**Kick-off memo: inspection robot for switch rooms**

Grid operators and municipal utilities are tendering for robots to patrol switch rooms and server halls, so that staff no longer walk rounds beside live equipment. We will build a mobile base with a six-axis collaborative arm and a camera head, 100 a year.

**Work**
- Take visible and thermal pictures from at least 1.1 m above the floor, also while the arm works.
- Hold a partial-discharge probe to cabinets standing 100 mm from its side, up to 1,300 mm high.
- Arm reach at least 800 mm from the shoulder; payload 5 kg, tool included. Tools fit an ISO 9409-1-50-4-M6 flange.

**Site**
- Indoors, level floors, ramps to 1:12, at least 0.8 m/s.
- Travelling width under 800 mm and height under 1,500 mm; it must turn round in a 1,200 mm aisle.
- Mass below 175 kg, for raised floors and lifts.

**Power**
- Four hours' patrol, then at most four hours' charging.
- The wall docks exist: two sprung 6 mm plungers, 40 mm apart, 103 mm above the floor, 50 N each, 48 V and 10 A. The robot may arrive 10 mm off sideways and 5 mm off in height. Its contacts must be dead when undocked.

**People**
- Staff share the rooms. It must stop for a person in its path and on touch, have an emergency stop, and let one person push it away after any stop.

**Ownership**
- Tenders score repair on site: battery, wheels and single arm joints must be changeable with hand tools and a jack.
- Works cost at most €30,000 each. Keep tooling in proportion to the volume.

Processes and suppliers are open.

# The design

**Turning between cabinets**

1. **Drive wheels in the middle, casters at the corners.** Over the bumper the base is 880 x 680 mm. Its corners sweep √(360² + 260²) + 80 = 524 mm, a 1,048 mm circle. Drive wheels on one caster line, 322 mm off centre, would sweep √(682² + 260²) + 80 = 810 mm, too much for the aisle.

2. **Sprung swing arms.** Six wheels on a ramp need travel: its foot or crest asks 322/12/2 = 13.4 mm at the middle. The wheels rise 14 and drop 18 mm. The spring's 217 N acts at 305 mm from the pivot and the wheel at 200 mm: 331 N, or about 390 N with the drive's weight.

3. **Wheel torque.** 155 kg on 1:12 needs 127 N, plus about 30 N for rolling. That is 79 N x 0.075 m = 5.9 N m per wheel; the 200 W servo with 20:1 gearbox gives 12 rated and 23 peak. At 765°/s the 150 mm wheel runs 1.0 m/s.

**Reaching a cabinet while watching it**

4. **A fixed mast behind the arm.** Cameras on the wrist would save the mast, but each picture would need the arm, and they could not watch the probe from aside. Lenses at 1,242 mm need no lifting mast.

5. **The arm on a raised frame.** Its foot stands at 428 mm, its shoulder at 550. With the tool level at 1,300 mm, the flange gets √(784² − 647.5²) + 94 = 536 mm out; the cabinet stands at 343 + 100 = 443. With its foot on the top plate at 217 mm, the links would have to span 858 mm in height, and have 784.

6. **Heavy parts low.** The 16 kg battery lies between the drives. With the loaded arm stretched over the nose, about 115 N m tips the robot; the rest of it, some 120 kg x 9.81 x 0.30 m = 353 N m, keeps it from falling, though the sprung drive wheels may let it rock.

**Six joints from two designs**

7. **Two module sizes.** J1 to J3 share one, J4 to J6 the other, so each housing and cap runs at 300 a year. Six tailored joints would need six sets of tools. Each has a frameless motor, a 100:1 strain wave reducer with crossed roller bearing, a brake and two encoders.

| Axis | Needed with 5 kg at the flange | Reducer, rated / peak |
|---|---|---|
| J1 | about 9 kg m² to 150°/s in 0.27 s: 87 N m | 87 / 200 N m |
| J2 | 5 x 9.81 x 0.923 = 45, plus about 70 for the arm: 115 N m | 87 / 200 N m |
| J3 | 25 + 23 = 48 N m | 87 / 200 N m |
| J4 | 7 + 2 = 9 N m | 16 / 34 N m |
| J5 | about 5 N m | 16 / 34 N m |
| J6 | 5 N m if the load sits 100 mm off its axis | 16 / 34 N m |

   The large motor gives 1.4 x 100 x 0.8 = 112 N m without a pause. The upper tube, 86 x 4 mm, sees 200 N m / 18,860 mm³ = 11 MPa at its turned seat, and some three times that beside a pin hole.

8. **A brake that slips.** A sprung bolt catches a star wheel held between bronze washers. It slips at about 155 N m at a large joint: above the 115 to be held, below the reducer's 200.

9. **Twist couplings.** Screws stand in one half; the other half's keyholes pass their heads, and a 9° or 11° twist seats them. A key locks the angle and a rubber band covers the screws. Only the upper arm's two collars are bolted on with plain screws instead, reached from beside its tube. A joint comes off without disturbing its gearing.

**A head that holds still**

10. **Gear for pan, worm for tilt.** Pan meets only friction and inertia: about 0.2 N m reaches 60°/s in 0.1 s, against 1.5 rated. The cameras' offset asks 0.28 x 9.81 x 0.036 = 0.1 N m of tilt, against 0.35. The 50:1 worm's lead angle of about 3° holds the pods unpowered.

**Stopping, pushing, charging**

11. **Two kinds of stop.** Lidars at nose and tail or the safety edge halt the drives under power. The stop button also removes torque and opens two contactors. A switch in the far wall frees the wheel brakes for pushing.

12. **Dock push into the chassis.** The contacts' nylon carrier butts on the steel caster bridge, so 100 N does not dent the 1.5 mm skirt.

13. **Wires inside.** Twisted 48 V and CAN wires run through each joint's central tube, tied at both ends; the supply is AWG16 to J4 and AWG20 beyond. A slip ring serves the head. Base cables are tied to bars on the frames and to posts and mounts on the top plate.

**Making**

- Chassis, top plate, frames: S235, laser cut, bent, sawn, welded; no tools. The floor plate is 6 mm.
- Skirts, lid, waist walls: DC01, laser cut and formed; corners sawn from a 6063 extrusion.
- Shell and belt: 3 mm ABS, thermoformed, hence leaning walls and generous radii. Injection tools this large would not suit 100 a year.
- Side panels: ABS, cut and bent hot.
- Vents, brow, probe case and ring, contact carrier: PA12, powder printed, for hollow shapes without tools.
- Joint housings: A356 investment castings, bored from both ends. Elbow: cored sand casting.
- Joint caps: injection moulded ABS, with draft.
- Flanges, bearing plates, shafts, foot, link ends, tool end: turned and milled. Link tubes: drawn, with turned seats.
- Brake stars, washers, keepers: laser cut.
- Swing arms, arm and mast plates: 6061 cut from plate. Pivot blocks, charging bezel and copper contacts: milled. Wheel springs: coiled.
- Mast: welded 6061 box column; bent 5052 covers. Head: milled 6061, pods from extrusions, hobbed pan gears.
- Bands, gaskets and sliders: cut from sleeve, foam and acetal sheet. Circuit boards: FR4.
- Bought: motors, reducers, bearings, encoders, solenoids, wheels, casters, battery, lidars, cameras, computer, drivers, safety parts, discharge sensor.

**Assembly**

1. Weld the chassis; fit casters, drives, battery, lidars, skirts and bumpers.
2. Add top plate, frames and electronics; lay the cables.
3. Bolt on arm and mast plates; fit belt and shell.
4. Raise the mast, cover it, set on the head, plug in its leads and close it.
5. Build each joint on the bench, then join the arm from the foot outward, threading the bus.
6. Plug in the boards and close the caps; fit the probe.
7. Hang the side panels.

Service: casters unbolt from below, drives and battery drop out downward. For either, its plugs are pulled behind a side panel and the robot is raised on its four jack pads.

**Check**

- Payload 5 kg: met for short spells; missed as a lasting hold at full stretch, where J2's 115 N m exceeds the reducer's full-life 87 and the motor's lasting 112. Just under 2 kg can be moved there for the reducer's full life. Long holds must go to J2's brake: the motor rests and a standing reducer does not wear. The brake's 155 N m are to be tested, as a quarter less friction at its washers would leave 116. The arm may sink up to 0.6° onto the bolt.
- Reach 800 mm: met, 886 to the wrist centre. Cabinet at 1,300 mm: met, 536 against 443.
- Tool flange: met, four M6 on a 50 mm circle, spigot 63 mm, recess 31.5 mm.
- Camera height: met, 1,242 mm.
- Speed: met, 1.0 m/s. Ramp: torque met; travel not assured, as the 0.5 mm to spare at the crest can vanish in tolerances, so the spring caps' sleeves must be shortened; grip to be tested, as it asks a friction of 0.20, or 0.35 at full droop.
- Width: met, 686 mm. Height: met, 1,320 mm at the worst tilt with the arm folded.
- Aisle: met, 1,048 mm. The folded probe stands about 50 mm ahead of the bumper, inside that circle; the arm must fold further back to dock, and also to drive, or the probe strikes people before the edge can.
- Mass: met by estimate, about 150 kg.
- Patrol: to be tested; 48 x 30 x 0.9 / 4 h allows 324 W on average. Charging: missed at the docks' stated 48 V, as the battery's 15 cells need 54 V or so. A step-up charger must go between: 54 x 30 / (48 x 10 x 0.9) = 3.75 h, if it loses a tenth and the robot draws nothing. The computer's 45 W alone would make it 1,620 / (432 - 45) = 4.2 h, so the electronics must sleep in the dock; the time is to be tested. Dock offsets: met, the plungers sweep 26 x 16 mm and each contact is 38 x 22. Contacts dead when undocked: met by the battery's charge port as drawn; to be tested with the step-up charger, whose input can stay charged.
- Stopping for people: ahead and behind, to be tested. The waist wall hides both flanks from the lidars, so only the edge guards turns on the spot, and no sensor watches for people where the arm works beside the robot. The lidars must move to two opposite corners, from where they see all round; lid and waist wall change with them, and the buttons must leave the slot they look through, or one can hide a leg beside the robot. The edge has a rigid 100 mm joint on each side, 3 mm proud: touch there is missed. The edge must run on over both joints. From 1.0 m/s the wheels' peak torque needs 155 x 0.075 / (4 x 23) = 0.13 m to stop, and more if they slip, and the edge is 20 mm deep: the lidars must slow the robot near people to a speed that the edge can absorb, which is to be worked out. The arm has no touch sensor; whether its controller stops it in time on contact is to be tested. Until that is proven, the arm must move only while the lidars see nobody near. The stop button is on one side only; a second must go on the mast, within reach from both.
- Pushing: missed when the battery is dead or cut off, as the release needs its power; otherwise to be tested. The release must get a small battery of its own, and work only while a hand holds it, at pushing height: on a ramp 127 N pull against 30 N of rolling.
- Site repair: met in layout; times to be tested.
- Steadiness with the arm out: to be tested, as the drive springs relieve the casters. Over the nose they take 2 x 390 x 0.30 = 234 of the 353 N m and leave 119 against 115, so the swing arms must be locked while the arm works.
- Cost: not costed; the parts and work must be priced against the €30,000 before release. The two joint sizes, tool-free chassis, thermoformed covers and printed parts serve it.

**Open points**

- Not yet in the model that follows: every "must" under Check.
- Holding up its release: all of them but J2's long hold, which can follow; also every test named there, save that of the arm's stop on contact.

design.py (build123d, millimetres) builds the pieces and their assembly, and ends with product, the parts list, where each made piece names the folder of its shop programs. Part 1 of 5:

FILE: design.py
"""Inspection robot: a differential-drive base with a six-axis cobot arm and a pan-tilt camera mast."""

import math
from collections import defaultdict
from types import SimpleNamespace

from build123d import *


# Standard parts: thread -> pitch, clearance hole; head diameter, height, key
PITCH = {2: 0.4, 2.5: 0.45, 3: 0.5, 4: 0.7, 5: 0.8, 6: 1, 8: 1.25}
CLEAR = {2: 2.4, 2.5: 2.9, 3: 3.4, 4: 4.5, 5: 5.5, 6: 6.6, 8: 9}
CAP_HEAD = {2: (3.8, 2, 1.5), 2.5: (4.5, 2.5, 2), 3: (5.5, 3, 2.5), 4: (7, 4, 3), 5: (8.5, 5, 4), 6: (10, 6, 5), 8: (13, 8, 6)}
BUTTON_HEAD = {2.5: (4.7, 1.5, 1.5), 3: (5.7, 1.65, 2), 4: (7.6, 2.2, 2.5), 5: (9.5, 2.75, 3)}
HEX_HEAD = {3: (5.5, 2), 4: (7, 2.8)}  # across flats, height
NUT = {4: (7, 3.2), 5: (8, 4.7), 8: (13, 6.8)}
BEARING = {686: (6, 8.2, 13, 5), 6802: (15, 17.9, 24, 5), 6804: (20, 23.8, 32, 7), 6805: (25, 28.8, 37, 7)}  # bore, inner ring, outside, width
BOARD_T = 1.6
SLIP = 0.04  # comes off a pilot or spigot
BOND = 0.1  # glue line on the diameter
TIGHT = 0.01  # interference of a bearing ring
SLEEVE_D = 10  # sleeves that keep a screw from crushing a hollow section

# Body: half length, half width, corner radius; the panels between the corners stand back
HALF_L, HALF_W, CORNER = 425, 325, 65
SIDE_BAY, END_BAY, SETBACK = 296, 217, 16
FLOOR_Z, SKIRT_Z, LID_Z, SLOT_Z, BELT_Z, SHELL_Z = 60, 66, 176, 178, 210, 270
COVER_T, BELT_ROUND = 3, 8
SHELL_INSET, NOSE_LEAN, SIDE_LEAN, TAIL_LEAN = 3, 20, 5, 2
SHOULDER_LEANS = (26, 26, 12)  # nose, side and tail, above the crease
CREASE, DECK = (406, 0.086), (450, 0.045)  # height in the middle, rise toward the tail
PLINTH = (-175, 401, 154, 502)  # from x, to x, half width, top
PLINTH_LEAN = 20
PLINTH_NOSE, PLINTH_FALL = 25, 12  # from here its top falls forward, so that the shoulder swings over it

LIGHT_Z, LIGHT_H, LIGHT_END, LIGHT_NOSE, LIGHT_HALF_W = 411, 6, -288, -366, 295
GRIP_HALF, GRIP_TOP = 212, 293  # hand recess in the nose
WINDOW_FOOT, WINDOW_HEAD = -270, -194  # the slanted front edge of a dark side panel
WINDOW_TAIL, WINDOW_LEAN = 217, 9  # its edge on the tail
WINDOW_LEVEL = 350  # from here its top edge runs level round the corner
VENT = [(-263, 143), (-247, 125), (-108, 124), (-84, 157)]  # on the side panel, from its lower rear corner

# Chassis
FLOOR_T, SKIRT_T, LID_T = SKIRT_Z - FLOOR_Z, 1.5, SLOT_Z - LID_Z
CASTER_X, CASTER_Y, CASTER_D, CASTER_W, CASTER_TRAIL, CASTER_H, CASTER_BOLTS = 322, 252, 75, 28, 20, 104, 27
BRIDGE_HALF, BRIDGE_T, BRIDGE_L = 64, 4, 592
BRIDGE_TOP = CASTER_H + BRIDGE_T
SILL, SILL_Y = (2 * (CASTER_X - BRIDGE_HALF), 6, 20), 281
POST_X, POST_Y, POST_D, TOP_Z, TOP_T = 290, 190, 30, 212, 5
TRAY_Z = TOP_Z + TOP_T
WHEEL_D, WHEEL_W, TRACK = 150, 40, 500
SWING_Y, SWING_T, SWING_BAR, PIVOT_X, PIVOT_Z = 214, 20, 26, -200, 77  # a long, low arm: braking takes little load off the wheel
SWING = (-5.28, 3.99)  # the wheel drops 18 mm and rises 14; a 1:12 ramp asks 13.4
SPRING_X, SPRING_D, SPRING_WIRE, SPRING_FITTED, SPRING_FREE, TAIL_Z, TAIL_T = 105, 25, 2.8, 80, 137, 98, 12
GEAR_PILOT, GEAR_BOLT_R, AXLE_D = 50, 34, 19
PIVOT_BLOCK, PIVOT_BUSH_L, CHEEK_Y = (40, 58, 44), 30, 22
BATTERY, STRAP_X = (420, 170, 135), 150
# Battery and wheel drives ride on plates that are screwed under the floor, and come out downward
BATTERY_TRAY_T, BATTERY_SCREW = 6, (229, 70)
JACK_PAD, JACK_AT = (40, 24), (365, 110)  # the robot is raised on these for it
# The battery's sockets stand on a block that rises through the top plate, and are reached with a side panel off
BATTERY_BLOCK, BATTERY_BLOCK_X, HATCH_PLAY = (40, 92, 24), 188, 8
BATTERY_SOCKETS = {"power": ("XT90", (-9, -26)), "switch": ("JST XH 2", (11, -36)), "CAN": ("JST XH 3", (11, -12)), "charge": ("XT60", (-9, 32))}
DRIVE_PLATE_T, DRIVE_SCREWS = 8, [(-233, 168), (-233, 262), (-185, 168), (134, 168), (134, 245)]
MOTOR_WAY, WHEEL_WAY, WAY_END = 52, 82, 276  # half lengths of the openings for motor and wheel, and their outer edge
STOP_RING, SPRING_STROKE = 2, 22
LIDAR_X, LIDAR_Z, RISER_X = 376, 120, 358
LIDAR_WAY = 51  # a lidar slides out along this slot in the lid; a tongue of the end skirt closes it
VENT_SLOTS, VENT_PITCH, VENT_Z = 56, 9.3, 119
CHARGE_Z, CHARGE_L, CHARGE_H = 103, 104, 38
CHARGE_SCREWS, CONTACT_Y, INSULATOR_BACK = [(-46, 0), (46, 0)], 20, -SKIRT_T - 5
CONTACT_BOSS, CONTACT_POST = (-10, 8, 4), (6, 10, 8)  # place, diameter, length: one is screwed down, the other takes the lead's lug
PORT_SCREW, PORT_EAR_T = (368, 62), 10  # the contacts' insulator butts on the caster bridge, and is screwed to it from below
CORNER_BOSSES = [(404, 286), (398, 226)]
SIDE_SCREWS, END_SCREWS, SKIRT_FLANGE = (-220, 0, 220), (-150, 150), 22
WAIST_X, WAIST_Y, WAIST_R = 348, 305, 20
STOP_X, START_X, BUTTON_Z = 92, 162, 194
RELEASE_X = 75  # on the far side, the switch that lifts the wheel brakes
BUMPER_OUT, BUMPER_H, JOINT_L, JOINT_Y = 15, 18, 100, 318
BUMPER_LIP_OUT, BUMPER_LIP_H = 6, 4
BUMPER_IN, BUMPER_RAIL_T = 5, 3  # the safety edge is squeezed against a rail under the floor plate

# Upper frame
FRAME_Y, FRAME_POSTS, FRAME_TUBE, FRAME_L, FOOT_BAR_T = 160, (-330, -150, 290), 30, 700, 6
ARM_PLATE_T, RAIL_T, MAST_PLATE_T = 15, 12, 12
RAIL_TOP = 413
POST_L = RAIL_TOP - RAIL_T - TRAY_Z - FOOT_BAR_T
FAN_FACE, DUCT_BORE, DUCT_SEAL_T = 28, 56, 4  # a duct leads each fan's air to its vent; it comes in by the skirts' slots
ARM_PLATE_BOLTS, MAST_PLATE_BOLTS = (-300, -180), (255, 330)
HANGER_DROP, HANGER_T, FAN_X, FAN_Z = 75, 3, 228, 365
LACING_Z, BELT_FLANGE = 272, 42
BELT_Y, BELT_POST_D, CATCH_T = 292, 16, 4
BELT_SCREWS = [(x, side * BELT_Y) for x in (-120, 80, 335) for side in (-1, 1)] + [(end * 390, side * 130) for end in (-1, 1) for side in (-1, 1)]
BELT_SEAT = SHELL_Z + 0.1  # the formed belt's top, at its thickest
POWER_BOARD, POWER_BOARD_X = (150, 110), 40
# Bought units on the top plate: middle, size, and the axis along which their two mounting ears stand
UNITS = {"Arm controller": ((-230, 0), (220, 200, 100), "y"), "Computer": ((305, 0), (130, 200, 60), "y"), "Radio": ((-362, 0), (28, 100, 70), "y"),
         "Wheel driver": ((-30, 250), (140, 56, 85), "x"), "Converter": ((170, 250), (120, 56, 45), "x"),
         "Brake chopper": ((-190, 250), (100, 56, 45), "x"), "Contactor": ((-70, -250), (90, 50, 60), "x"), "Safety relay": ((70, -250), (110, 45, 90), "x")}

# Mast
MAST_X, MAST_TOP, MAST_HALF_W, MAST_FRONT, MAST_BEVEL, MAST_T = 293, 1168, 68, 239, 10, 1.5
MAST_BACK, MAST_LEAN = 396, 4  # the rear cover at its foot, and its lean
MAST_SEAM = [(356, 502), (356, 670), (281, 762), (281, MAST_TOP)]
MAST_HOLE = (122, 122)
BROW = (1104, 1128, 7)  # where it starts, where it is full, how far it stands out
COLUMN, COLUMN_FOOT_T, COLUMN_CAP_T = (60, 80, 3), 8, 12
COLUMN_Z = RAIL_TOP + MAST_PLATE_T + COLUMN_FOOT_T
COLUMN_BOLTS = [(x, y) for x in (-39, 39) for y in (-48, 48)]
FRONT_FIXINGS, REAR_FIXINGS = (620, 1040), (580, 1090)

# Pan-tilt head, from the middle of its seat
HEAD_LIFT = 8  # a pad on the mast's top, so that the tilted pods pan clear of its corners
SEAT_FLANGE, SEAT_ROUND, SEAT_NECK, SEAT_H, SEAT_FLOOR = (102, 112), 22, 94, 27, 16
SEAT_BOLTS = [(x, y) for x in (-30, 30) for y in (-51.5, 51.5)]
PAN_MODULE, PAN_TEETH, PINION_TEETH, PAN_FACE = 1, 50, 17, 7
PAN_BACKLASH = 0.05  # off each gear: 0.23 degrees at the head
PAN_CENTRES = PAN_MODULE * (PAN_TEETH + PINION_TEETH) / 2
BODY_X, BODY_HALF_W, BODY_Z, BODY_FLOOR, BODY_TOP = (-45, 50), 65, 29, 34, 97
LID_SCREWS = [(x, y) for x in (-36, 41) for y in (-60.5, 60.5)]
TILT_Z, TILT_RANGE, WORM_Y, WORM_CENTRES = 66, (-30, 90), -38, 17.5
WORM_HALF, WORM_WALL, TILT_BORE, TILT_FLAT = 14, 2, 21, 0.5  # to the outer faces of the worm's bearings; the wall and the cap behind them
WORM_JOURNAL = 6.006  # k5
WORM_BRACKET_SCREWS = [(0, -22), (0, 22)]
PAN_HOME, TILT_HOME, HOME_THREAD = (-PAN_CENTRES, 0), (-14, 19), 10  # Hall switches that meet their magnets with the head straight and level
POD_W, POD_H, POD_X, POD_Y, POD_WALL, POD_END_T = 64, 76, (-65, 57), 101, 2.5, 3
POD_SCREWS, POD_RIB = [(y, z) for z in (-31, 31) for y in (-25.5, 25.5)], (0, -29)
WINDOWS = {"Camera": 50, "Thermal": 38}  # outside of each pod's bezel
CAMERA_SCREWS = [(-46, 0), (-22, 0)]
HEAD_DRIVER, HEAD_DRIVER_Y = (70, 26, 14), 41

# Arm
ARM_X, ARM_Z = -269, 428  # middle of the foot's mounting face
SHOULDER_HEIGHT, UPPER_ARM, FOREARM, ELBOW_OFFSET, FLANGE_REACH = 122, 408, 376, 121.5, 94
POSE = (2, 50, -91, -2, 90, 0)  # J1 to J6, from the upright home
JOINT_RANGE, RATIO = 175, 100  # the controller also keeps the arm off the body and the mast
CAP_SLANT, CAP_GAP, GASKET_T = 12, 1, 1.5  # the cap's rim rises toward the side port, and squeezes its gasket by a third
PILOT_PLAY = 0.1  # comes off the spigot of each coupling
PORT_BLEND = 4
CAP_GROOVES, CAP_GROOVE_PITCH, CAP_GROOVE_W, CAP_BADGE = 17, 6, 2.6, [(-15, -25), (15, -43), (15, 25), (-15, 43)]
CAP_CROWN = 0.6  # the raised top of a wrist cap

# A joint module: z along its axis toward the cap
# cup: the reducer's pitch circle, 2.54 mm for each unit of its size; wave: the width of its wave generator
# bush: outside, length; wave springs: bore, outside, strip, waves, free height; circlip, DIN 471: groove, outside, thickness
LARGE = SimpleNamespace(
    name="Large", r=59, port_r=58, port=67, face=-73.5, end=-66.5, lip=50, top=90, cap_wall=2.5, crease=24,
    rim=3.5, rim_r=57, pilot=90, recess=3, bolt=4, bolt_length=10, bolt_r=51, keyhole=8.8, twist=9, key_angle=36,
    bolt_angles=[60 * k + side for k in range(6) for side in (-11, 11)], ribs=12, rib_ring=20, channel=16,
    hub=63, hub_z=-62.5, hub_bolt=6, hub_bolts=8, hub_r=21, hub_bolt_length=16,
    gear_body=86, gear_flange=107, gear_flange_t=10, gear_pilot=67, gear_bolt=5, gear_bolts=10, gear_r=48, gear_bolt_length=25,
    cup=63.5, wave=13, plate_d=107, plate_screw_r=47, keeper=49, keeper_r=21.5, keeper_screw=12,
    shoulder=-22, plate=6, neck=80, stator=85, stator_bore=50, stator_z=(-10, 20), seat=24, deck=32, room=110,
    shrink=0.09, slider=3.2, bearing=6805, seal=32, seal_width=4, shaft_bore=19, shaft_end=24, flat=0.8, magnet_seat=34, tube=18, tube_wall=1,
    bush=(20, 10), clutch=32, clutch_spring=(25, 31.5, 0.5, 4, 2.9), bearing_spring=(32, 36.6, 0.35, 4, 2.5), circlip=(22.9, 29, 1.2),
    star=28, star_hub=38, code_ring=34, pillar_r=48, pillar_angles=(45, 135, 225, 315), cap_pillar=25,
    brake_angle=90, lead_angle=180, reader_angle=270, bus_angle=115, board_r=52, notch=7,
    rated=87, peak=200, speed=150)
SMALL = SimpleNamespace(
    name="Small", r=38.5, port_r=37.5, port=45, face=-57.5, end=-52.3, lip=34, top=66, cap_wall=2, crease=17,
    rim=2.5, rim_r=36.5, pilot=56, recess=2.5, bolt=3, bolt_length=8, bolt_r=32, keyhole=6.8, twist=11, key_angle=43,
    bolt_angles=[18 + 36 * k for k in range(10)], ribs=12, rib_ring=13, channel=12,
    hub=38, hub_z=-50, hub_bolt=4, hub_bolts=6, hub_r=12.5, hub_bolt_length=12,
    gear_body=49.5, gear_flange=62, gear_flange_t=19, gear_pilot=48, gear_bolt=3, gear_bolts=10, gear_r=28, gear_bolt_length=30,
    cup=43.2, wave=9, plate_d=68, plate_screw_r=29, keeper=35, keeper_r=14.8, keeper_screw=10,
    shoulder=-21, plate=5, neck=46, stator=50, stator_bore=30, stator_z=(-10, 10), seat=14, deck=20, room=71,
    shrink=0.06, slider=2.5, bearing=6802, seal=21, seal_width=3, shaft_bore=10.5, shaft_end=14, flat=0.6, magnet_seat=20, tube=10, tube_wall=1,
    bush=(11, 6), clutch=20, clutch_spring=(15, 19.5, 0.35, 3, 2.7), bearing_spring=(20.5, 23.7, 0.25, 3, 2.5), circlip=(13.4, 18, 1),
    star=14, star_hub=20, code_ring=22, pillar_r=29, pillar_angles=(60, 180, 300), cap_pillar=15,
    brake_angle=120, lead_angle=212, reader_angle=262, bus_angle=155, board_r=33, notch=5,
    rated=16, peak=34, speed=180)
BOARD_PILLAR = 20
# The rear bearing is clamped between the rear plate's lip and a keeper, and takes the wave generator's thrust both ways: 160 N and 40 N at peak torque
BEARING_DROP, KEEPER_T, KEEPER_LAP, KEEPER_NIP = 2, 2.5, 1.25, 0.05
BEARING_SPRING_H, SEAL_Z = 1.1, -1  # the front bearing floats on its wave spring, above the shaft seal
# The brake star slips between two keyed bronze washers: 280 N give 1.55 N m at a large rotor, 74 N give 0.25 N m at a small one
STAR_Z, STAR_T, STAR_TEETH, CLUTCH_WASHER_T, CLUTCH_SPRING_H = 4, 2, 6, 1, 2  # above the rear plate
CLUTCH_Z = STAR_Z - CLUTCH_WASHER_T
CIRCLIP_Z = STAR_Z + STAR_T + CLUTCH_WASHER_T + CLUTCH_SPRING_H
SPRING_BITE = 0.1  # a wave spring's crests are drawn so far into each seat
CODE_Z, CODE_T = (10.3, 14), 3  # motor ring and output ring, above the rear plate
TUBE_STEP = 0.4  # on the diameter; the output ring is pushed down to it
CODE_PLAY = 0.03  # comes off the seat of a code ring (f7 in H7), for retaining compound
# The motor eases the star off the bolt; 48 V for 50 ms then pull it in with 2.1 N (1.6 N on a low battery) against a spring of 0.3 to 0.5 N, and 12 V hold it
CATCH_D, CATCH_Z, CATCH_STROKE = 5, 5.7, 2.5
SOLENOID_D, SOLENOID_L, SOLENOID_NOSE, SOLENOID_NOTCH = 13, 14, 8, 9
BRAKE_BLOCK, BRAKE_SCREWS = (6, 22, 12), [(0, -7.5), (0, 7.5)]
READER_SCREWS = [(0, -8.5), (0, 8.5)]
BUS_POST_H = 10
KEY = (8, 3, 3)
BAND_STEP, BAND_STRETCH = 2, 1.022  # the rubber band laps this far onto the port, and is stretched so much

FOOT_D, FOOT_T, FOOT_BOLT_R = 168, 31, 72
FOOT_H = SHOULDER_HEIGHT + LARGE.face
COLLAR_H, COLLAR_FLOOR = 22, 4
UPPER_TUBE = (86, 4, UPPER_ARM - 2 * (LARGE.port + COLLAR_FLOOR))  # diameter, wall, length
ELBOW_PORT, ELBOW_DROP = 80, ELBOW_OFFSET + LARGE.face
FITTING_NECK, FITTING_COLLAR, FITTING_SPIGOT = 6, 9, 25
FORE_TUBE = (75, 3, FOREARM - ELBOW_PORT - SMALL.port - 2 * FITTING_COLLAR)
LINK_BOND, LINK_SKIM = 0.2, 0.5  # on the diameter: the glue line, and what is turned off a drawn tube for its seats
LINK_PIN, COLLAR_PIN_Z, FITTING_PIN_Z = 4, 13, 21  # two grooved pins clock and secure each bonded end
COLLAR_PIN_L, FITTING_PIN_L, LINK_PIN_ANGLES = 12, 8, (150, 210)
PIN_SPOT_D, PIN_SPOT_R = 6, UPPER_TUBE[0] / 2 - UPPER_TUBE[1] + COLLAR_PIN_L  # spot faces in the collar's cone, flush with the pins
TOOL_L = FLANGE_REACH + SMALL.face
TOOL_FLOOR, TOOL_SOCKET_Z, TOOL_SOCKET_ANGLE, TOOL_SEAM_Z = -25, -17, 90, -10
TOOL_PILOT, TOOL_RECESS, TOOL_BOLT_R = 63, 31.5, 25  # ISO 9409-1-50-4-M6
TOOL_BOARD_D, TOOL_BOARD_HOLES, TOOL_BOARD_LIFT = 47, [(-19, 0), (19, 0)], 3
TOOL_POST, TOOL_POST_H = (0, -5.2), 15  # the bus is tied to it on the joint's axis, so that no twist reaches the plugs
BRACKET_D, BRACKET_T, BRACKET_LAP, BRACKET_NECK = 72, 14, 5.5, 34
PROBE_SEAT, PROBE_AXIS, PROBE_W = 47, 83, 48  # from the tool's axis
PROBE_TAIL, PROBE_NECK, PROBE_NOSE = 54, -72, -88  # along the tool's axis, from the flange face
PROBE_LEAD = (-76, 24)
PROBE_HEAD_D, PROBE_RING_D, PROBE_RING_T = 70, 76, 7
PROBE_SCREWS, PROBE_LUG = [(-41.5, -10), (-41.5, 10)], 9

# Plugs on the boards
BUS, FUSED_BUS, CAN = ["+48V", "GND"], ["+48V_IN", "GND"], ["CANH", "CANL"]
TOOL_PORT = ["+12V_TOOL", "GND", "RS485_A", "RS485_B", "DI1", "DI2"]
TOOL_PLUGS = {"J1": ("Side terminal", FUSED_BUS, 17, 135), "J2": ("GH", TOOL_PORT, 16, 315), "J6": ("Side GH", CAN, 16, 35)}  # family, nets, radius, angle
AUX, LOGIC = ["+24V_AUX", "GND"], ["+24V_LOGIC", "GND"]
# XT plugs: pad 1 is the moulded minus
POWER_PLUGS = {"J1": ("Power terminal", ["GND", "+BAT"], (-18, -42)), "J2": ("Power terminal", ["+48V", "+48V_SW"], (-63, -20)), "J3": ("XT30", ["GND", "+48V_WHEELS"], (-30, 44)),
               "J4": ("XT30", ["GND", "+48V_ARM"], (-17, 10)), "J5": ("VH", ["+48V_AUX", "GND", "+24V", "GND"], (14, 44)), "J6": ("VH", ["+24V_PC", "GND"], (65, 12)),
               "J7": ("XH", AUX + ["PRECHARGE_A", "CHECK_1", "CHECK_2", "PRECHARGE_B"], (12, -45)), "J8": ("XH", AUX, (50, -45)), "J9": ("XH", AUX, (50, 45)), "J10": ("XH", AUX, (-65, 34)),
               "J11": ("XT30", ["GND", "+48V_ARM"], (-10, 44)), "J12": ("XH", LOGIC, (-50, 45)), "J13": ("XH", LOGIC, (34, 45))}
# Sockets of the bought units: the face that carries them; family, place along that face and height
UNIT_SOCKETS = {
    "Arm controller": (0, {"power": ("XT30", 10, 70), "logic": ("Micro-Fit 2x1", 35, 45), "net": ("RJ45", -75, 25), "torque off": ("JST PA 4", -45, 75)}),
    "Computer": (180, {"nose lidar": ("RJ45", 88, 22), "radio": ("RJ45", 70, 22), "arm": ("RJ45", 52, 22), "power": ("Mini-Fit 2x1", -12, 42), "battery": ("JST PA 3", 12, 42),
                       "CAN": ("JST XH 3", -45, 22), "tail lidar": ("RJ45", -75, 46), "safety": ("JST XH 4", 88, 46)}),
    "Radio": (270, {"net": ("RJ45", 0, 30)}),
    "Wheel driver": (270, {"power": ("XT30", 45, 65), "logic": ("Micro-Fit 2x1", 61, 68), "CAN": ("JST XH 3", 58, 25), "left motor": ("Mini-Fit 2x3", -55, 68), "left encoder": ("JST XH 4", -30, 68),
                           "right motor": ("Mini-Fit 2x3", -55, 45), "right encoder": ("JST XH 4", -30, 45), "torque off": ("JST PA 4", 10, 68), "release": ("JST PH 4", 58, 42)}),
    "Converter": (270, {"power": ("Mini-Fit 2x2", -40, 28)}),
    "Brake chopper": (270, {"power": ("XT30", 0, 30)}),
    "Contactor": (90, {"poles": ("XT90", 0, 52), "coil": ("JST PH 6", 22, 22)}),
    "Safety relay": (90, {"power": ("JST XH 6", 10, 70), "coil": ("JST PH 6", 42, 22), "stop": ("JST XH 4", -40, 30), "computer": ("JST PH 4", -15, 75),
                          "rear edge": ("JST PA 2", -40, 55), "front edge": ("JST PA 2", 42, 75), "wheels": ("JST PA 4", 22, 50), "arm": ("JST PA 4", 42, 50)})}
SOCKET_SIZES = {"XT30": (13, 8), "XT90": (24, 13), "RJ45": (16, 15), "Mini": (17, 12), "Micr": (10, 10), "JST ": (15, 8)}
CABLE_WAYS = [(300, 42, (60, -113)), (300, 42, (60, 113)), (60, 50, (190, -245)), (40, 40, (-160, -250)), (44, 22, (-290, -127)), (44, 22, (-290, 127)), (30, 40, (RELEASE_X, 245)),
              (BATTERY_BLOCK[0] + 2 * HATCH_PLAY, BATTERY_BLOCK[1] + 2 * HATCH_PLAY, (BATTERY_BLOCK_X, 0))]  # in the top plate
EDGE_HOLES = [(160, -262), (-160, -262)]  # in the floor plate
TIE_POSTS = [(-93.5, -107), (-93.5, -120), (-93.5, 107), (-93.5, 120), (213.5, 120)]
BATTERY_POST, BATTERY_POST_H, CLIP_BORE, CLIP_T, CLIP_REACH = (135, -40), 40, 11, 1.2, 12  # a clip on a pillar carries the battery's lead
FOOT_POST_Y = 33.5  # the arm's bus is tied to it inside the foot
TIE_MOUNTS = {"nose lidar": (-200, -128), "radio": (-325, -128), "trunk": (-50, -72), "fork": (120, -72), "CAN": (170, 80),
              "charge front": (-200, 128), "charge middle": (-50, 72), "charge rear": (110, 68)}


# ---------------------------------------------------------------- features

CUT, KEEP = Mode.SUBTRACT, Mode.INTERSECT
ALONG_X = Plane.YZ  # sketch (y, z), extruded along +x
ALONG_Y = Plane.XZ  # sketch (x, z), extruded along -y
CENTRE = ((0, 0),)


def polar(r, *angles):
    return [(r * math.cos(math.radians(a)), r * math.sin(math.radians(a))) for a in angles]


def circle_of(r, count, first=0):
    return polar(r, *(first + 360 * k / count for k in range(count)))


def corners(dx, dy, x=0, y=0):
    return [(x + i * dx, y + j * dy) for i in (-1, 1) for j in (-1, 1)]


def tan(degrees):
    return math.tan(math.radians(degrees))


def outline(points, on=Plane.XY, rounded=False):
    """A closed sketch. A third number on a point chamfers that corner, or rounds it."""
    with BuildSketch(on) as sketch:
        Polygon(*(p[:2] for p in points), align=None)
        for p in points:
            if len(p) > 2:
                (fillet if rounded else chamfer)(sketch.vertices().sort_by_distance((*p[:2], 0))[0], p[2])
    return sketch.sketch


def turn(points, on=Plane.XY, mode=Mode.ADD):
    """Revolves (r, z) points about the normal of a plane."""
    revolve(outline(points, Plane(on.origin, on.x_dir, -on.y_dir)), Axis(on.origin, on.z_dir), mode=mode)


def prism(points, z0, z1, on=Plane.XY, mode=Mode.ADD):
    extrude(outline(points, on.offset(z0), rounded=True), z1 - z0, dir=on.z_dir, mode=mode)


def rods(d, z0, z1, at=CENTRE, on=Plane.XY, mode=Mode.ADD):
    with BuildSketch(on.offset(z0)) as sketch:
        with Locations(*at):
            Circle(d / 2)
    extrude(sketch.sketch, z1 - z0, dir=on.z_dir, mode=mode)


def holes(d, z0, z1, at=CENTRE, on=Plane.XY):
    rods(d, z0, z1, at, on, CUT)


def blocks(length, width, z0, z1, at=CENTRE, r=0, on=Plane.XY, mode=Mode.ADD):
    with BuildSketch(on.offset(z0)) as sketch:
        with Locations(*at):
            if 2 * r >= min(length, width):
                SlotOverall(max(length, width), min(length, width), rotation=90 * (width > length))
            elif r:
                RectangleRounded(length, width, r)
            else:
                Rectangle(length, width)
    extrude(sketch.sketch, z1 - z0, dir=on.z_dir, mode=mode)


def hexagon(flats, z0, z1, on=Plane.XY, mode=Mode.ADD):
    with BuildSketch(on.offset(z0)) as sketch:
        RegularPolygon(flats / 2, 6, major_radius=False)
    extrude(sketch.sketch, z1 - z0, dir=on.z_dir, mode=mode)


def turned_by(angle):
    return Plane.XY.rotated((0, 0, angle))


def folded(line, t, r):
    """The section of a bent sheet: the metal lies to the left of line, and each bend has the inside radius r."""
    points = [Vector(*p) for p in line]
    lefts = [Vector(0, 0, 1).cross((b - a).normalized()) for a, b in zip(points, points[1:])]
    inside = [p + (a + b) * (t / (1 + a.dot(b))) for p, a, b in zip(points, [lefts[0], *lefts], [*lefts, lefts[-1]])]
    turns_left = [a.cross(b).Z > 0 for a, b in zip(lefts, lefts[1:])]
    side = lambda row, outer: [(p.X, p.Y, r + t * (turns_left[k - 1] == outer)) if 0 < k < len(row) - 1 else (p.X, p.Y) for k, p in enumerate(row)]
    return side(points, True) + side(inside, False)[::-1]


# ---------------------------------------------------------------- standard parts


def make_ring(bore, outside, length, edge=0):
    with BuildPart() as part:
        rods(outside, 0, length)
        if bore:
            holes(bore, 0, length)
        if edge:
            chamfer(part.edges().filter_by(GeomType.CIRCLE), edge)
    return part.part


def ball_track(size, play, mode):
    """The row of balls, which keeps the rings from sliding apart."""
    _, land, _, width = BEARING[size]
    r = land / 2 + 0.3 - play
    turn([(r, width / 2 - 0.7), (r, width / 2 + 0.7), (r - 0.7, width / 2)], mode=mode)


def make_inner_ring(size):
    bore, land, _, width = BEARING[size]
    with BuildPart() as part:
        add(make_ring(bore, land, width, 0.3))
        ball_track(size, 0.05, CUT)
    return part.part


def make_outer_ring(size):
    _, land, outside, width = BEARING[size]
    with BuildPart() as part:
        add(make_ring(land + 0.5, outside, width, 0.3))
        ball_track(size, 0, Mode.ADD)
    return part.part


def make_wave_spring(sizes, height):
    """A single turn, pressed to this height."""
    bore, outside, strip, waves, _ = sizes
    swing, angles = height + 2 * SPRING_BITE - strip, [45 * k / waves for k in range(8 * waves)]
    rim = lambda d: Edge.make_spline([Vector(*polar(d / 2, a)[0], swing * math.sin(math.radians(waves * a / 2)) ** 2 - SPRING_BITE) for a in angles], periodic=True)
    with BuildPart() as part:
        extrude(Face.make_surface_from_curves(rim(bore), rim(outside)), strip, dir=(0, 0, 1))
    return part.part


def make_circlip(groove, outside, thickness):
    with BuildPart() as part:
        rods(outside, 0, thickness)
        holes(groove, 0, thickness)
        blocks(8, 3, 0, thickness, [(outside / 2, 0)], mode=CUT)
    return part.part


def make_cap_screw(d, length):
    head, high, key = CAP_HEAD[d]
    with BuildPart() as part:
        turn([(0, -length), (d / 2, -length, 0.12 * d), (d / 2, 0), (head / 2, 0), (head / 2, high, 0.1 * d), (0, high)])
        hexagon(key, 0.45 * high, high, mode=CUT)
    return part.part


def make_button_screw(d, length):
    head, high, key = BUTTON_HEAD[d]
    with BuildPart() as part:
        turn([(0, -length), (d / 2, -length, 0.12 * d), (d / 2, 0), (head / 2, 0), (head / 2, 0.2 * high), (0.39 * head, 0.65 * high), (0.23 * head, high), (0, high)])
        hexagon(key, 0.4 * high, high, mode=CUT)
    return part.part


def make_sunk_screw(d, length):
    with BuildPart() as part:
        turn([(0, -length), (d / 2, -length, 0.1 * d), (d / 2, -0.62 * d), (1.12 * d, 0), (0, 0)])
        hexagon(BUTTON_HEAD[d][2], -0.44 * d, 0, mode=CUT)
    return part.part


def make_hex_screw(d, length):
    flats, high = HEX_HEAD[d]
    with BuildPart() as part:
        turn([(0, -length), (d / 2, -length, 0.12 * d), (d / 2, 0), (0, 0)])
        hexagon(flats, 0, high)
    return part.part


def make_set_screw(d, length):
    with BuildPart() as part:
        turn([(0, -length), (d / 2, -length, 0.15 * d), (d / 2, 0), (0, 0)])
        hexagon(d / 2, -0.4 * length, 0, mode=CUT)
    return part.part


def make_tapping_screw(d, length):
    with BuildPart() as part:
        turn([(0, -length), (0.1 * d, -length), (d / 2, 0.8 * d - length), (d / 2, 0), (0.95 * d, 0), (0.95 * d, 0.83 * d, 0.3 * d), (0, 0.83 * d)])
        hexagon(0.7 * d, 0.4 * d, d, mode=CUT)
    return part.part


def make_nut(d):
    with BuildPart() as part:
        hexagon(NUT[d][0], 0, NUT[d][1])
        holes(d, 0, NUT[d][1])
    return part.part


def make_pillar(d, length, stud):
    """Hexagon pillar with a stud below and a tapped hole above."""
    with BuildPart() as part:
        hexagon(HEX_HEAD[d][0], 0, length)
        rods(d, -stud, 0)
        holes(d, length - min(length - 1, 2 * d + 2), length)
    return part.part


def make_block(length, width, height, r=0):
    with BuildPart() as part:
        blocks(length, width, 0, height, r=r)
    return part.part


# ---------------------------------------------------------------- covers


def shell_ring(level, front, rear, half_width, radius, wider=0):
    """A rounded outline in the sloping plane z = level[0] + level[1] x; half_width gives y at (x, z)."""
    height = lambda x: level[0] + level[1] * x
    stretch = math.hypot(1, level[1])
    points = [(x * stretch, side * half_width(x, height(x)), radius + wider * (x > 0)) for x, side in ((front, -1), (rear, -1), (rear, 1), (front, 1))]
    return outline(points, Plane((0, 0, level[0]), (1, 0, level[1]), (-level[1], 0, 1)), rounded=True)


def shell_body(wall=0, below=0):
    """Nose, flanks, shoulder, deck and plinth as one solid; with wall, the room inside, which is the forming tool."""
    thick = lambda lean: wall / math.cos(math.radians(lean))
    meet = lambda x, z, lean, level: (x + tan(lean) * (level[0] - z)) / (1 - tan(lean) * level[1])
    foot, crease, deck = (SHELL_Z - below, 0), (CREASE[0] - 0.28 * wall, CREASE[1]), (DECK[0] - wall, DECK[1])
    nose, tail = SHELL_INSET - HALF_L + thick(NOSE_LEAN), HALF_L - SHELL_INSET - wall
    flank = lambda x, z: HALF_W - SHELL_INSET - wall - (z - SHELL_Z) * tan(SIDE_LEAN)
    on_crease = lambda x: crease[0] + crease[1] * x
    shoulder = lambda x, z: flank(x, on_crease(x)) - (z - on_crease(x)) * tan(SHOULDER_LEANS[1])
    front, rear = meet(nose, SHELL_Z, NOSE_LEAN, crease), meet(tail, SHELL_Z, -TAIL_LEAN, crease)
    x0, x1, half, top = PLINTH
    plinth = lambda z, k: outline([(x0 + 1.5 * k + wall, k + wall - half, 80 - k - wall), (x1 - k / 2 - wall, k + wall - half, 44 - k - wall),
                                   (x1 - k / 2 - wall, half - k - wall, 44 - k - wall), (x0 + 1.5 * k + wall, half - k - wall, 80 - k - wall)], Plane.XY.offset(z), rounded=True)
    with BuildPart() as stage:
        loft([plinth(z, (z - 440) * tan(PLINTH_LEAN)) for z in (430, top + 5)], ruled=True)
        knee = PLINTH_NOSE + wall * tan(PLINTH_FALL / 2)
        prism([(x0 - 20, 420), (x1 + 20, 420), (x1 + 20, top - wall), (knee, top - wall, 200 - wall), (x0 - 20, top - wall - (knee - x0 + 20) * tan(PLINTH_FALL))], -HALF_W, HALF_W, ALONG_Y, KEEP)
        edges_of = lambda low, high: [edge for face in stage.faces() if low < face.normal_at().Z < high for edge in face.edges()]
        fillet([edge for edge in edges_of(0.9, 2) if edge in edges_of(0, 0.9)], 9 - wall)
    with BuildPart() as part:
        loft([shell_ring(foot, meet(nose, SHELL_Z, NOSE_LEAN, foot), meet(tail, SHELL_Z, -TAIL_LEAN, foot), flank, CORNER - SHELL_INSET - wall),
              shell_ring(crease, front, rear, flank, CORNER - SHELL_INSET - wall),
              shell_ring(deck, meet(front, on_crease(front), SHOULDER_LEANS[0], deck), meet(rear, on_crease(rear), -SHOULDER_LEANS[2], deck), shoulder, 56 - wall, 14)], ruled=True)
        fillet(part.faces().sort_by(Axis.Z)[-1].edges(), 9 - wall)
        add(stage.part)
        fillet([face for face in part.faces() if face.inner_wires()][0].inner_wires()[0].edges(), 5 + wall)
    return part.part


def belt_body(wall=0):
    """The belt with its four hand recesses; with wall, the room inside, which is the forming tool."""
    k = BELT_ROUND - 0.2
    with BuildPart() as part:
        with BuildSketch(Plane.XY.offset(BELT_Z - 8)):
            RectangleRounded(2 * (HALF_L - k), 2 * (HALF_W - k), CORNER - k)
        extrude(amount=SHELL_Z - BELT_ROUND - BELT_Z + 8, taper=1.5)  # draft
        for angle, edge, half, ledge in ((0, HALF_L, END_BAY, 250), (90, HALF_W, SIDE_BAY, 255), (180, HALF_L, END_BAY, 250), (270, HALF_W, SIDE_BAY, 255)):
            back, end = edge - SETBACK - BELT_ROUND, half + BELT_ROUND
            recess = outline([(back, -end, 14), (edge + 5, -end), (edge + 5, end), (back, end, 14)], turned_by(angle).offset(ledge - BELT_ROUND), rounded=True)
            extrude(recess, 25, dir=(0, 0, 1), taper=-2.5, mode=CUT)
        offset(amount=BELT_ROUND - wall)
    return part.part


def deck_z(x):
    return DECK[0] + DECK[1] * x


def window_line(gap=0):
    """(x, z) round a side panel's opening, or round the panel, which is smaller by the gap."""
    edge = lambda x: CREASE[0] + CREASE[1] * x - 1 - gap
    low = SHELL_Z + 0.5 if gap else SHELL_Z - 3
    slant = (WINDOW_HEAD - WINDOW_FOOT) / (edge(WINDOW_HEAD) + gap - SHELL_Z)
    return [(WINDOW_FOOT + slant * (low - SHELL_Z) + gap, low), (HALF_L, low), (HALF_L, edge(WINDOW_LEVEL)), (WINDOW_LEVEL, edge(WINDOW_LEVEL)),
            (WINDOW_HEAD + gap / 2, edge(WINDOW_HEAD), 11 - gap)]


def window(gap=0):
    with BuildPart() as part:
        prism(window_line(gap), 0, HALF_W, Plane.XZ)
        split(bisect_by=Plane((0, -WINDOW_TAIL - gap, SHELL_Z), z_dir=(0, -1, -tan(WINDOW_LEAN))))
    return part.part


def make_shell():
    with BuildPart() as part:
        add(shell_body())
        add(shell_body(COVER_T, 1), mode=CUT)
        add([window(), window().mirror(Plane.XZ)], mode=CUT)
        blocks(2 * GRIP_HALF, 60, -HALF_L, 25 - HALF_L, [(0, GRIP_TOP - 30)], 10, ALONG_X, CUT)
        blocks(200, 2 * HALF_W, LIGHT_Z, LIGHT_Z + LIGHT_H, [(LIGHT_END - 110, 0)], mode=CUT)
        holes(50, LIGHT_Z, LIGHT_Z + LIGHT_H, [(LIGHT_END - 10, side * (LIGHT_HALF_W + 14)) for side in (-1, 1)])  # the cutter's run-out
        holes(FOOT_D + 2, ARM_Z, PLINTH[3], [(ARM_X, 0)])
        blocks(*MAST_HOLE, PLINTH[3] - 10, PLINTH[3], [(MAST_X + 10, 0)], 12, mode=CUT)
    return part.part


def make_belt():
    with BuildPart() as part:
        add(belt_body())
        add(belt_body(COVER_T), mode=CUT)
        split(bisect_by=Plane.XY.offset(BELT_Z))
        blocks(2 * (HALF_L - BELT_FLANGE), 2 * (HALF_W - BELT_FLANGE), BELT_Z, SHELL_Z, r=25, mode=CUT)
        holes(6.5, BELT_Z, SHELL_Z, BELT_SCREWS)
    return part.part


def light_line(inset):
    x, y, r = LIGHT_NOSE + inset, LIGHT_HALF_W - inset, 58 - inset
    return [(LIGHT_END, y + 1), (x, y - 1, r), (x, 1 - y, r), (LIGHT_END, -y - 1)]


def make_diffuser():
    with BuildPart() as part:
        prism(light_line(0) + light_line(9)[::-1], 0, LIGHT_H)
    return part.part


def make_light_tape():
    with BuildPart() as part:
        prism(light_line(9) + light_line(11)[::-1], 0.5, LIGHT_H - 0.5)
    return part.part


def make_grip_liner():
    return make_block(2 * GRIP_HALF + 20, GRIP_TOP - SHELL_Z + 4, 4, 2)


def panel_plane(side=-1):
    """At the lower rear corner of a flank, z up the leaning edge where flank and tail meet."""
    edge, across = Vector(-tan(TAIL_LEAN), -side * tan(SIDE_LEAN), 1), Vector(0, 1, side * tan(SIDE_LEAN))
    return Plane((HALF_L - SHELL_INSET, side * (HALF_W - SHELL_INSET), SHELL_Z), across.cross(edge), edge)


PANEL_LINE, PANEL_R = [(-720, 0), (0, 0), (0, HALF_W - WINDOW_TAIL + 10)], CORNER - SHELL_INSET - COVER_T


def make_side_panel(side):
    with BuildPart() as part:
        prism(folded(PANEL_LINE, COVER_T, PANEL_R), -40, 220)
        add(panel_plane().to_local_coords(window(1)), mode=KEEP)
        prism([(*p, 2) for p in VENT], -COVER_T, 0, ALONG_Y, CUT)
        if side > 0:
            mirror(about=Plane.XZ, mode=Mode.REPLACE)
    return part.part


def duct_mouth(side=-1):
    """Faces the fan, and squeezes its foam seal by a quarter."""
    return Plane((FAN_X, side * (FRAME_Y + FAN_FACE + 0.75 * DUCT_SEAL_T), FAN_Z), (1, 0, 0), (0, side, 0))


def make_vent(side):
    """A perforated scoop that deepens toward the tail, bonded behind the panel."""
    (x0, z0), _, _, (x1, z1) = VENT
    floor = lambda depth: [(x0 - 20, COVER_T), (x1 + 20, COVER_T), (x1 + 20, COVER_T + depth + 11), (x0 - 20, COVER_T + depth)]
    rise, back, mouth = (z1 - z0) / (x1 - x0), -COVER_T - 18, Plane(panel_plane().location.inverse() * duct_mouth().location)
    rim = [(x + dx, z + dz) for (x, z), (dx, dz) in zip(VENT, ((-8, 3), (-2, -4), (3, -4), (6, 5)))]
    with BuildPart() as scoop:
        prism([(*p, 2) for p in VENT], -30, 0, ALONG_Y)
        prism(floor(0.2), 0, 200, mode=KEEP)
    with BuildPart() as duct:
        for edge, half, mode in ((rim, DUCT_BORE / 2 + 3, Mode.ADD), (VENT, DUCT_BORE / 2 + 1, CUT)):
            prism(edge, back, -COVER_T, ALONG_Y, mode)
            square = [(-half, half), (-half, -half), (half, -half), (half, half)]
            loft([outline(edge, ALONG_Y.offset(back)), outline(square, mouth.offset(6))], ruled=True, mode=mode)
        blocks(DUCT_BORE + 6, DUCT_BORE + 6, 4, 6, on=mouth)
        rods(DUCT_BORE + 5, 0, 4, on=mouth)
        holes(DUCT_BORE, 0, 6, on=mouth)
    with BuildPart() as part:
        prism(rim, -30, 0, ALONG_Y)
        prism(floor(2.2), 0, 200, mode=KEEP)
        add(scoop.part, mode=CUT)
        rows = [(0, 0, 25), (1, 1, 24), (2, 2, 23), (3, 12, 22)]  # row, first hole and one past the last
        holes(4.5, -30, 0, [(x0 + 10 + 6.4 * k, z0 - 3 - 6 * row + 6.4 * k * rise) for row, first, last in rows for k in range(first, last)], ALONG_Y)
        add(duct.part)
        if side > 0:
            mirror(about=Plane.XZ, mode=Mode.REPLACE)
    return part.part


CATCH_FACE = Plane(Pos(0, BELT_Y - (HALF_W - SHELL_INSET), 0) * Rot(90 - SIDE_LEAN, 0, 0)).offset(-COVER_T - 1)
CATCH_MAGNETS, CATCH_W = [(0, 22), (0, 84)], 32
CATCH_SHOULDER, CATCH_TENON = 96, 12  # a strike plate's lip rests on the post's shoulders and straddles its tenon; the magnets only pull
CATCH_FOOT = BELT_Y - (HALF_W - SHELL_INSET) + (COVER_T + 4) / math.cos(math.radians(SIDE_LEAN))
CATCH_LINE = [(CATCH_FOOT + 100 * tan(SIDE_LEAN), 100), (CATCH_FOOT, 0), (10, 0)]


def make_catch_post():
    with BuildPart() as part:
        prism(folded(CATCH_LINE, CATCH_T, CATCH_T + 2), -CATCH_W / 2, CATCH_W / 2, ALONG_X)
        blocks(CATCH_W, 20, -10, 0, [(side * (CATCH_W + CATCH_TENON) / 2, CATCH_SHOULDER + 10) for side in (-1, 1)], on=CATCH_FACE, mode=CUT)
        holes(CLEAR[5], 0, CATCH_T)
    return part.part


STRIKE_LINE = [(10, 0), (CATCH_SHOULDER - 3 * tan(SIDE_LEAN), 0), (CATCH_SHOULDER + 9 * tan(SIDE_LEAN), -12)]  # the lip lies level


def make_strike_plate():
    half = CATCH_TENON / 2 + 0.4
    with BuildPart() as part:
        prism(folded(STRIKE_LINE, 1, 1), -CATCH_W / 2, CATCH_W / 2, ALONG_X)
        prism([(-half, -2.8), (half, -2.8), (half, -8), (half + 3, -12), (-half - 3, -12), (-half, -8)], -CATCH_SHOULDER - 2, 0, ALONG_Y, CUT)
    return part.part


HANGER_LINE = [(-28, HANGER_DROP - HANGER_T), (-HANGER_T, HANGER_DROP - HANGER_T), (-HANGER_T, -12)]


def make_hanger():
    """Bonded under the deck and bolted to a frame post; its origin is the bolt hole on the post's face."""
    with BuildPart() as part:
        prism(folded(HANGER_LINE, HANGER_T, 4), -20, 20, ALONG_X)
        holes(6, 0, HANGER_T, on=ALONG_Y)
    return part.part


# ---------------------------------------------------------------- chassis

SKIRT_SCREWS = [(x, side * (HALF_W - SETBACK - 14)) for x in SIDE_SCREWS for side in (-1, 1)]
FLOOR_SCREWS = [p for p in SKIRT_SCREWS if p[0]] + [(end * (HALF_L - SETBACK - 14), y) for y in END_SCREWS for end in (-1, 1)]
CORNER_SCREWS = [p for x, y in CORNER_BOSSES for p in corners(x, y)]
PORT_SCREWS = corners(*PORT_SCREW)[:2]


def make_floor_plate():
    with BuildPart() as part:
        blocks(2 * HALF_L, 2 * HALF_W, 0, FLOOR_T, r=CORNER)
        holes(108, 0, FLOOR_T, corners(CASTER_X, CASTER_Y))
        blocks(BATTERY[0] + 8, BATTERY[1] + 8, 0, FLOOR_T, r=4, mode=CUT)
        blocks(36, BATTERY[1] + 56, 0, FLOOR_T, [(-STRAP_X, 0), (STRAP_X, 0)], 4, mode=CUT)
        holes(12, 0, FLOOR_T, PORT_SCREWS)
        blocks(2 * MOTOR_WAY, 2 * SWING_Y, 0, FLOOR_T, mode=CUT)
        for side in (-1, 1):
            x0, x1, x2, y0, y1 = PIVOT_X - 24, -WHEEL_WAY - 8, SPRING_X + 19, SWING_Y - 35, SWING_Y + 36
            prism([(x, side * y, 8) for x, y in ((x0, y0), (x2, y0), (x2, WAY_END), (x1, WAY_END), (x1, y1), (x0, y1))], 0, FLOOR_T, mode=CUT)
            holes(6, 0, FLOOR_T, [(x, side * y) for x, y in DRIVE_SCREWS])
        holes(6, 0, FLOOR_T, corners(*BATTERY_SCREW))
        holes(9, 0, FLOOR_T, EDGE_HOLES)
        holes(CLEAR[4], 0, FLOOR_T, FLOOR_SCREWS + CORNER_SCREWS)
    return part.part


STRAP_SCREWS = corners(STRAP_X, BATTERY[1] / 2 + 16)


def make_battery_tray():
    length, width, _ = BATTERY
    with BuildPart() as part:
        blocks(length + 64, width + 60, 0, BATTERY_TRAY_T, r=8)
        blocks(200, 80, 0, BATTERY_TRAY_T, [(0, side * (width / 2 + 41)) for side in (-1, 1)], 8, mode=CUT)  # clears the wheel motors
        holes(5, 0, BATTERY_TRAY_T, STRAP_SCREWS)
        holes(CLEAR[6], 0, BATTERY_TRAY_T, corners(*BATTERY_SCREW))
    return part.part


CHEEK_SCREWS = corners(13, CHEEK_Y)
PIVOT_SCREWS = [(PIVOT_X + x, SWING_Y + y) for x, y in CHEEK_SCREWS]

def make_drive_plate():
    """Carries the right drive; turned over, the left. Swing arm, wheel and motor dip through it."""
    half, inner, step, outer = DRIVE_PLATE_T / 2, SWING_Y - 56, SWING_Y - 18, WAY_END + 24
    front, root, rear = PIVOT_X - 43, PIVOT_X + 26, SPRING_X + 39
    leg = lambda end, x, way: [(x, inner, 8), (end * MOTOR_WAY, inner, 4), (end * MOTOR_WAY, step, 4), (way, step, 8), (way, WAY_END, 8)]
    with BuildPart() as part:
        prism([(rear, outer, 8), (PIVOT_X + 5, outer, 8), (front, outer - 30, 8)] + leg(-1, front, root) + leg(1, rear, WHEEL_WAY)[::-1], -half, half)
        holes(CLEAR[6], -half, half, DRIVE_SCREWS + PIVOT_SCREWS)
        holes(8, -half, half, [(SPRING_X, SWING_Y)])
    return part.part


BRIDGE_LINE = [(BRIDGE_HALF, 0), (BRIDGE_HALF, BRIDGE_TOP - SKIRT_Z), (-BRIDGE_HALF, BRIDGE_TOP - SKIRT_Z), (-BRIDGE_HALF, 0)]


def make_caster_bridge():
    top = BRIDGE_TOP - SKIRT_Z
    with BuildPart() as part:
        prism(folded(BRIDGE_LINE, BRIDGE_T, 5), -BRIDGE_L / 2, BRIDGE_L / 2, ALONG_Y)
        holes(CLEAR[8], 0, top, [p for side in (-1, 1) for p in corners(CASTER_BOLTS, CASTER_BOLTS, 0, side * CASTER_Y)])
        holes(4, 0, top, [(RISER_X - CASTER_X, side * 40) for side in (-1, 1)])
        holes(CLEAR[4], 0, top, [(-x - CASTER_X, y) for x, y in PORT_SCREWS])
    return part.part


def make_sill():
    return make_block(*SILL)


def make_chassis_post():
    with BuildPart() as part:
        rods(POST_D, 0, TOP_Z - BRIDGE_TOP)
        holes(8, TOP_Z - BRIDGE_TOP - 20, TOP_Z - BRIDGE_TOP)
    return part.part


def make_belt_post():
    length = SHELL_Z - COVER_T - TRAY_Z
    with BuildPart() as part:
        rods(BELT_POST_D, 0, length)
        holes(5, length - 14, length)
    return part.part


def make_bumper_lug():
    with BuildPart() as part:
        blocks(30, 12, 0, 20)
        holes(5, -6, 6, [(0, 10)], ALONG_Y)
    return part.part


def make_bumper_joint():
    with BuildPart() as part:
        blocks(25, 20, -JOINT_L / 2, JOINT_L / 2, on=ALONG_X)
        blocks(21, 16, -JOINT_L / 2, JOINT_L / 2, on=ALONG_X, mode=CUT)
        holes(9.5, 0, 13, on=ALONG_Y)
        holes(CLEAR[5], -13, 0, on=ALONG_Y)
    return part.part


def make_bumper():
    """The rear half, with a plug at each end; its origin is on the floor plate's underside."""
    end = JOINT_L / 2 + 0.5
    with BuildPart() as part:
        blocks(2 * (HALF_L + BUMPER_OUT), 2 * (HALF_W + BUMPER_OUT), -BUMPER_H, 0, r=CORNER + BUMPER_OUT)
        fillet(part.edges().filter_by(Plane.XY), 8)
        blocks(2 * (HALF_L + BUMPER_LIP_OUT), 2 * (HALF_W + BUMPER_LIP_OUT), -BUMPER_H - BUMPER_LIP_H, -BUMPER_H, r=CORNER + BUMPER_LIP_OUT)
        blocks(2 * (HALF_L - BUMPER_IN), 2 * (HALF_W - BUMPER_IN), -BUMPER_H - BUMPER_LIP_H, 0, r=CORNER - BUMPER_IN, mode=CUT)
        split(bisect_by=ALONG_X.offset(end))
        blocks(16, 15.6, end - 20, end, [(side * (JOINT_Y + 10.2), -10) for side in (-1, 1)], 5, ALONG_X)
    return part.part


RAIL_SIDE = [(JOINT_L / 2 + 0.5, BUMPER_IN - HALF_W), (HALF_L - BUMPER_IN, BUMPER_IN - HALF_W)]
RAIL_LINE, RAIL_R = RAIL_SIDE + [(x, -y) for x, y in RAIL_SIDE[::-1]], CORNER - BUMPER_IN - BUMPER_RAIL_T


def make_bumper_rail():
    with BuildPart() as part:
        prism(folded(RAIL_LINE, BUMPER_RAIL_T, RAIL_R), -BUMPER_H, 0)
        holes(8, -HALF_W, HALF_W, [(EDGE_HOLES[0][0], -10)], ALONG_Y)  # the edge's lead
    return part.part


def make_caster_plate():
    with BuildPart() as part:
        blocks(72, 72, CASTER_H - 3, CASTER_H, r=9)
        turn([(0, CASTER_H - 18), (8, CASTER_H - 18), (8, CASTER_H - 16.1), (5, CASTER_H - 16.1), (5, CASTER_H - 8), (27, CASTER_H - 8, 2), (27, CASTER_H - 3), (0, CASTER_H - 3)])
        holes(CLEAR[8], CASTER_H - 3, CASTER_H, corners(CASTER_BOLTS, CASTER_BOLTS))
    return part.part


def make_caster_fork():
    axle, crown, half = (-CASTER_TRAIL, CASTER_D / 2), CASTER_H - 16, CASTER_W / 2
    with BuildPart() as part:
        prism([(18, crown), (-22, crown), (axle[0] - 11, axle[1] - 10, 8), (axle[0] + 8, axle[1] - 10, 8)], -half - 4, half + 4, ALONG_Y)
        blocks(100, CASTER_W + 2, 0, crown, mode=CUT)
        rods(58, crown, CASTER_H - 8)
        holes(10.1, crown, CASTER_H)
        rods(10, -half - 7, half + 7, [axle], ALONG_Y)
    return part.part


def make_caster_wheel():
    half, r = CASTER_W / 2, CASTER_D / 2
    side = [(5.05, half + 0.9), (11, half + 0.9), (13, half - 4), (26, half - 4), (28, half), (r, half, 4)]
    with BuildPart() as part:
        turn([(p[0], -p[1], *p[2:]) for p in side] + side[::-1], ALONG_Y)
    return part.part


SWING_HUB = (-PIVOT_X, WHEEL_D / 2 - PIVOT_Z)
GEAR_BOLTS = circle_of(GEAR_BOLT_R, 4, 45)


def make_swing_arm():
    """Lies flat: the pivot is the origin, x runs to the spring, y is up in the robot."""
    seat, tail = SPRING_X - PIVOT_X, TAIL_Z - PIVOT_Z
    with BuildPart() as part:
        with BuildSketch(Plane.XY.offset(-SWING_T / 2)) as plan:
            SlotCenterPoint((SWING_HUB[0] / 2, 0), (0, 0), SWING_BAR)
            with Locations(SWING_HUB):
                Circle(44)
            with Locations((SWING_HUB[0], tail)):
                Rectangle(seat + 15 - SWING_HUB[0], TAIL_T, align=Align.MIN)
            fillet([v for v in plan.vertices() if abs(v.X - SWING_HUB[0]) < 43], 8)
        extrude(amount=SWING_T)
        holes(15.98, -SWING_T, SWING_T)
        holes(GEAR_PILOT, -SWING_T, SWING_T, [SWING_HUB])
        holes(CLEAR[5], -SWING_T, SWING_T, [(SWING_HUB[0] + x, SWING_HUB[1] + y) for x, y in GEAR_BOLTS])
        holes(15, -tail - TAIL_T, -tail, [(seat, 0)], ALONG_Y)
    return part.part


def make_pivot_block():
    """Straddles the swing arm; the bush's ends run against its cheeks."""
    length, width, height = PIVOT_BLOCK
    with BuildPart() as part:
        blocks(length, width, 0, height, r=2)
        blocks(length, PIVOT_BUSH_L + 0.3, 0, height - 10, mode=CUT)
        holes(12, -width, width, [(0, PIVOT_Z - FLOOR_Z)], ALONG_Y)
        holes(6, 0, 17, CHEEK_SCREWS)
    return part.part


def make_pivot_pin():
    r, grip = (12 - SLIP) / 2, PIVOT_BLOCK[1] + 0.2
    with BuildPart() as part:
        turn([(0, -3), (8, -3, 0.5), (8, 0), (r, 0), (r, grip), (5, grip), (5, grip + 1.25), (r, grip + 1.25), (r, grip + 3.8, 0.6), (0, grip + 3.8)])  # groove for DIN 6799
    return part.part


def make_spring_cap():
    """Seats the spring; its sleeve is the swing arm's upper stop."""
    sleeve = SPRING_FITTED - SPRING_STROKE
    with BuildPart() as part:
        turn([(4.25, 0), (9, 0), (9, sleeve), (13.5, sleeve, 0.4), (13.5, sleeve + 4, 0.4), (4.25, sleeve + 4)])
    return part.part


def make_wheel_motor():
    """Servo with brake and encoder on its planetary gearbox; z = 0 is the mounting face."""
    with BuildPart() as part:
        turn([(0, -112), (34, -112, 3), (34, -92), (39, -92, 1), (39, -46), (36, -46), (36, -42), (40, -42, 1), (40, 0, 1), ((GEAR_PILOT - SLIP) / 2, 0), ((GEAR_PILOT - SLIP) / 2, 18, 1),
              (12.55, 18), (12.55, -10), (20.05, -10), (20.05, -30.1), (0, -30.1)])
        holes(5, -12, 0, GEAR_BOLTS)
    return part.part


HUB_Z = TRACK / 2 - WHEEL_W / 2 - SWING_Y + SWING_T / 2


def make_wheel_shaft():
    with BuildPart() as part:
        turn([(0, -30), (20, -30), (20, -10.1), (12.5, -10.1), (12.5, HUB_Z), (AXLE_D / 2, HUB_Z), (AXLE_D / 2, HUB_Z + 29.5, 0.6), (0, HUB_Z + 29.5)])
        blocks(6, 6, HUB_Z + 3, HUB_Z + 27, [(9, 0)])  # its key, DIN 6885
        holes(6, HUB_Z + 12, HUB_Z + 30)
    return part.part


def make_drive_wheel():
    r = WHEEL_D / 2
    with BuildPart() as part:
        turn([(AXLE_D / 2 + 0.02, 0, 0.5), (22, 0), (24, 12), (56, 12), (58, 0), (r, 0, 4), (r, WHEEL_W, 4), (58, WHEEL_W), (56, 28), (24, 28), (22, 30), (AXLE_D / 2 + 0.02, 30)])
        blocks(6.4, 6.04, 0, 30, [(9, 0)], mode=CUT)
        holes(16, 0, WHEEL_W, circle_of(40, 6))
    return part.part


STRAP_SIDE = [(BATTERY[1] / 2 + 25, 2), (BATTERY[1] / 2 + 2.5, 2), (BATTERY[1] / 2 + 2.5, BATTERY[2] + 2)]
STRAP_LINE = STRAP_SIDE + [(-y, z) for y, z in STRAP_SIDE[::-1]]


def make_battery_strap():
    with BuildPart() as part:
        prism(folded(STRAP_LINE, 2, 2), -15, 15, ALONG_X)
        holes(CLEAR[5], 0, 2, [(0, side * (BATTERY[1] / 2 + 16)) for side in (-1, 1)])
    return part.part


def make_battery():
    length, width, height = BATTERY
    with BuildPart() as part:
        blocks(width, height, -length / 2, length / 2, [(0, height / 2)], 5, ALONG_X)
        blocks(2 * STRAP_X - 30.6, width - 30, height, height + 2, r=5)  # lies between the straps
        blocks(*BATTERY_BLOCK[:2], height, height + BATTERY_BLOCK[2], [(BATTERY_BLOCK_X, 0)], 5)
    return part.part


def make_lidar_riser():
    high = LIDAR_Z - BRIDGE_TOP
    with BuildPart() as part:
        blocks(36, 96, 0, high, r=5)
        holes(CLEAR[4], 0, high, [(0, y) for y in (-40, -20, 20, 40)])
        holes(8.2, 0, 5, [(0, -20), (0, 20)])
    return part.part
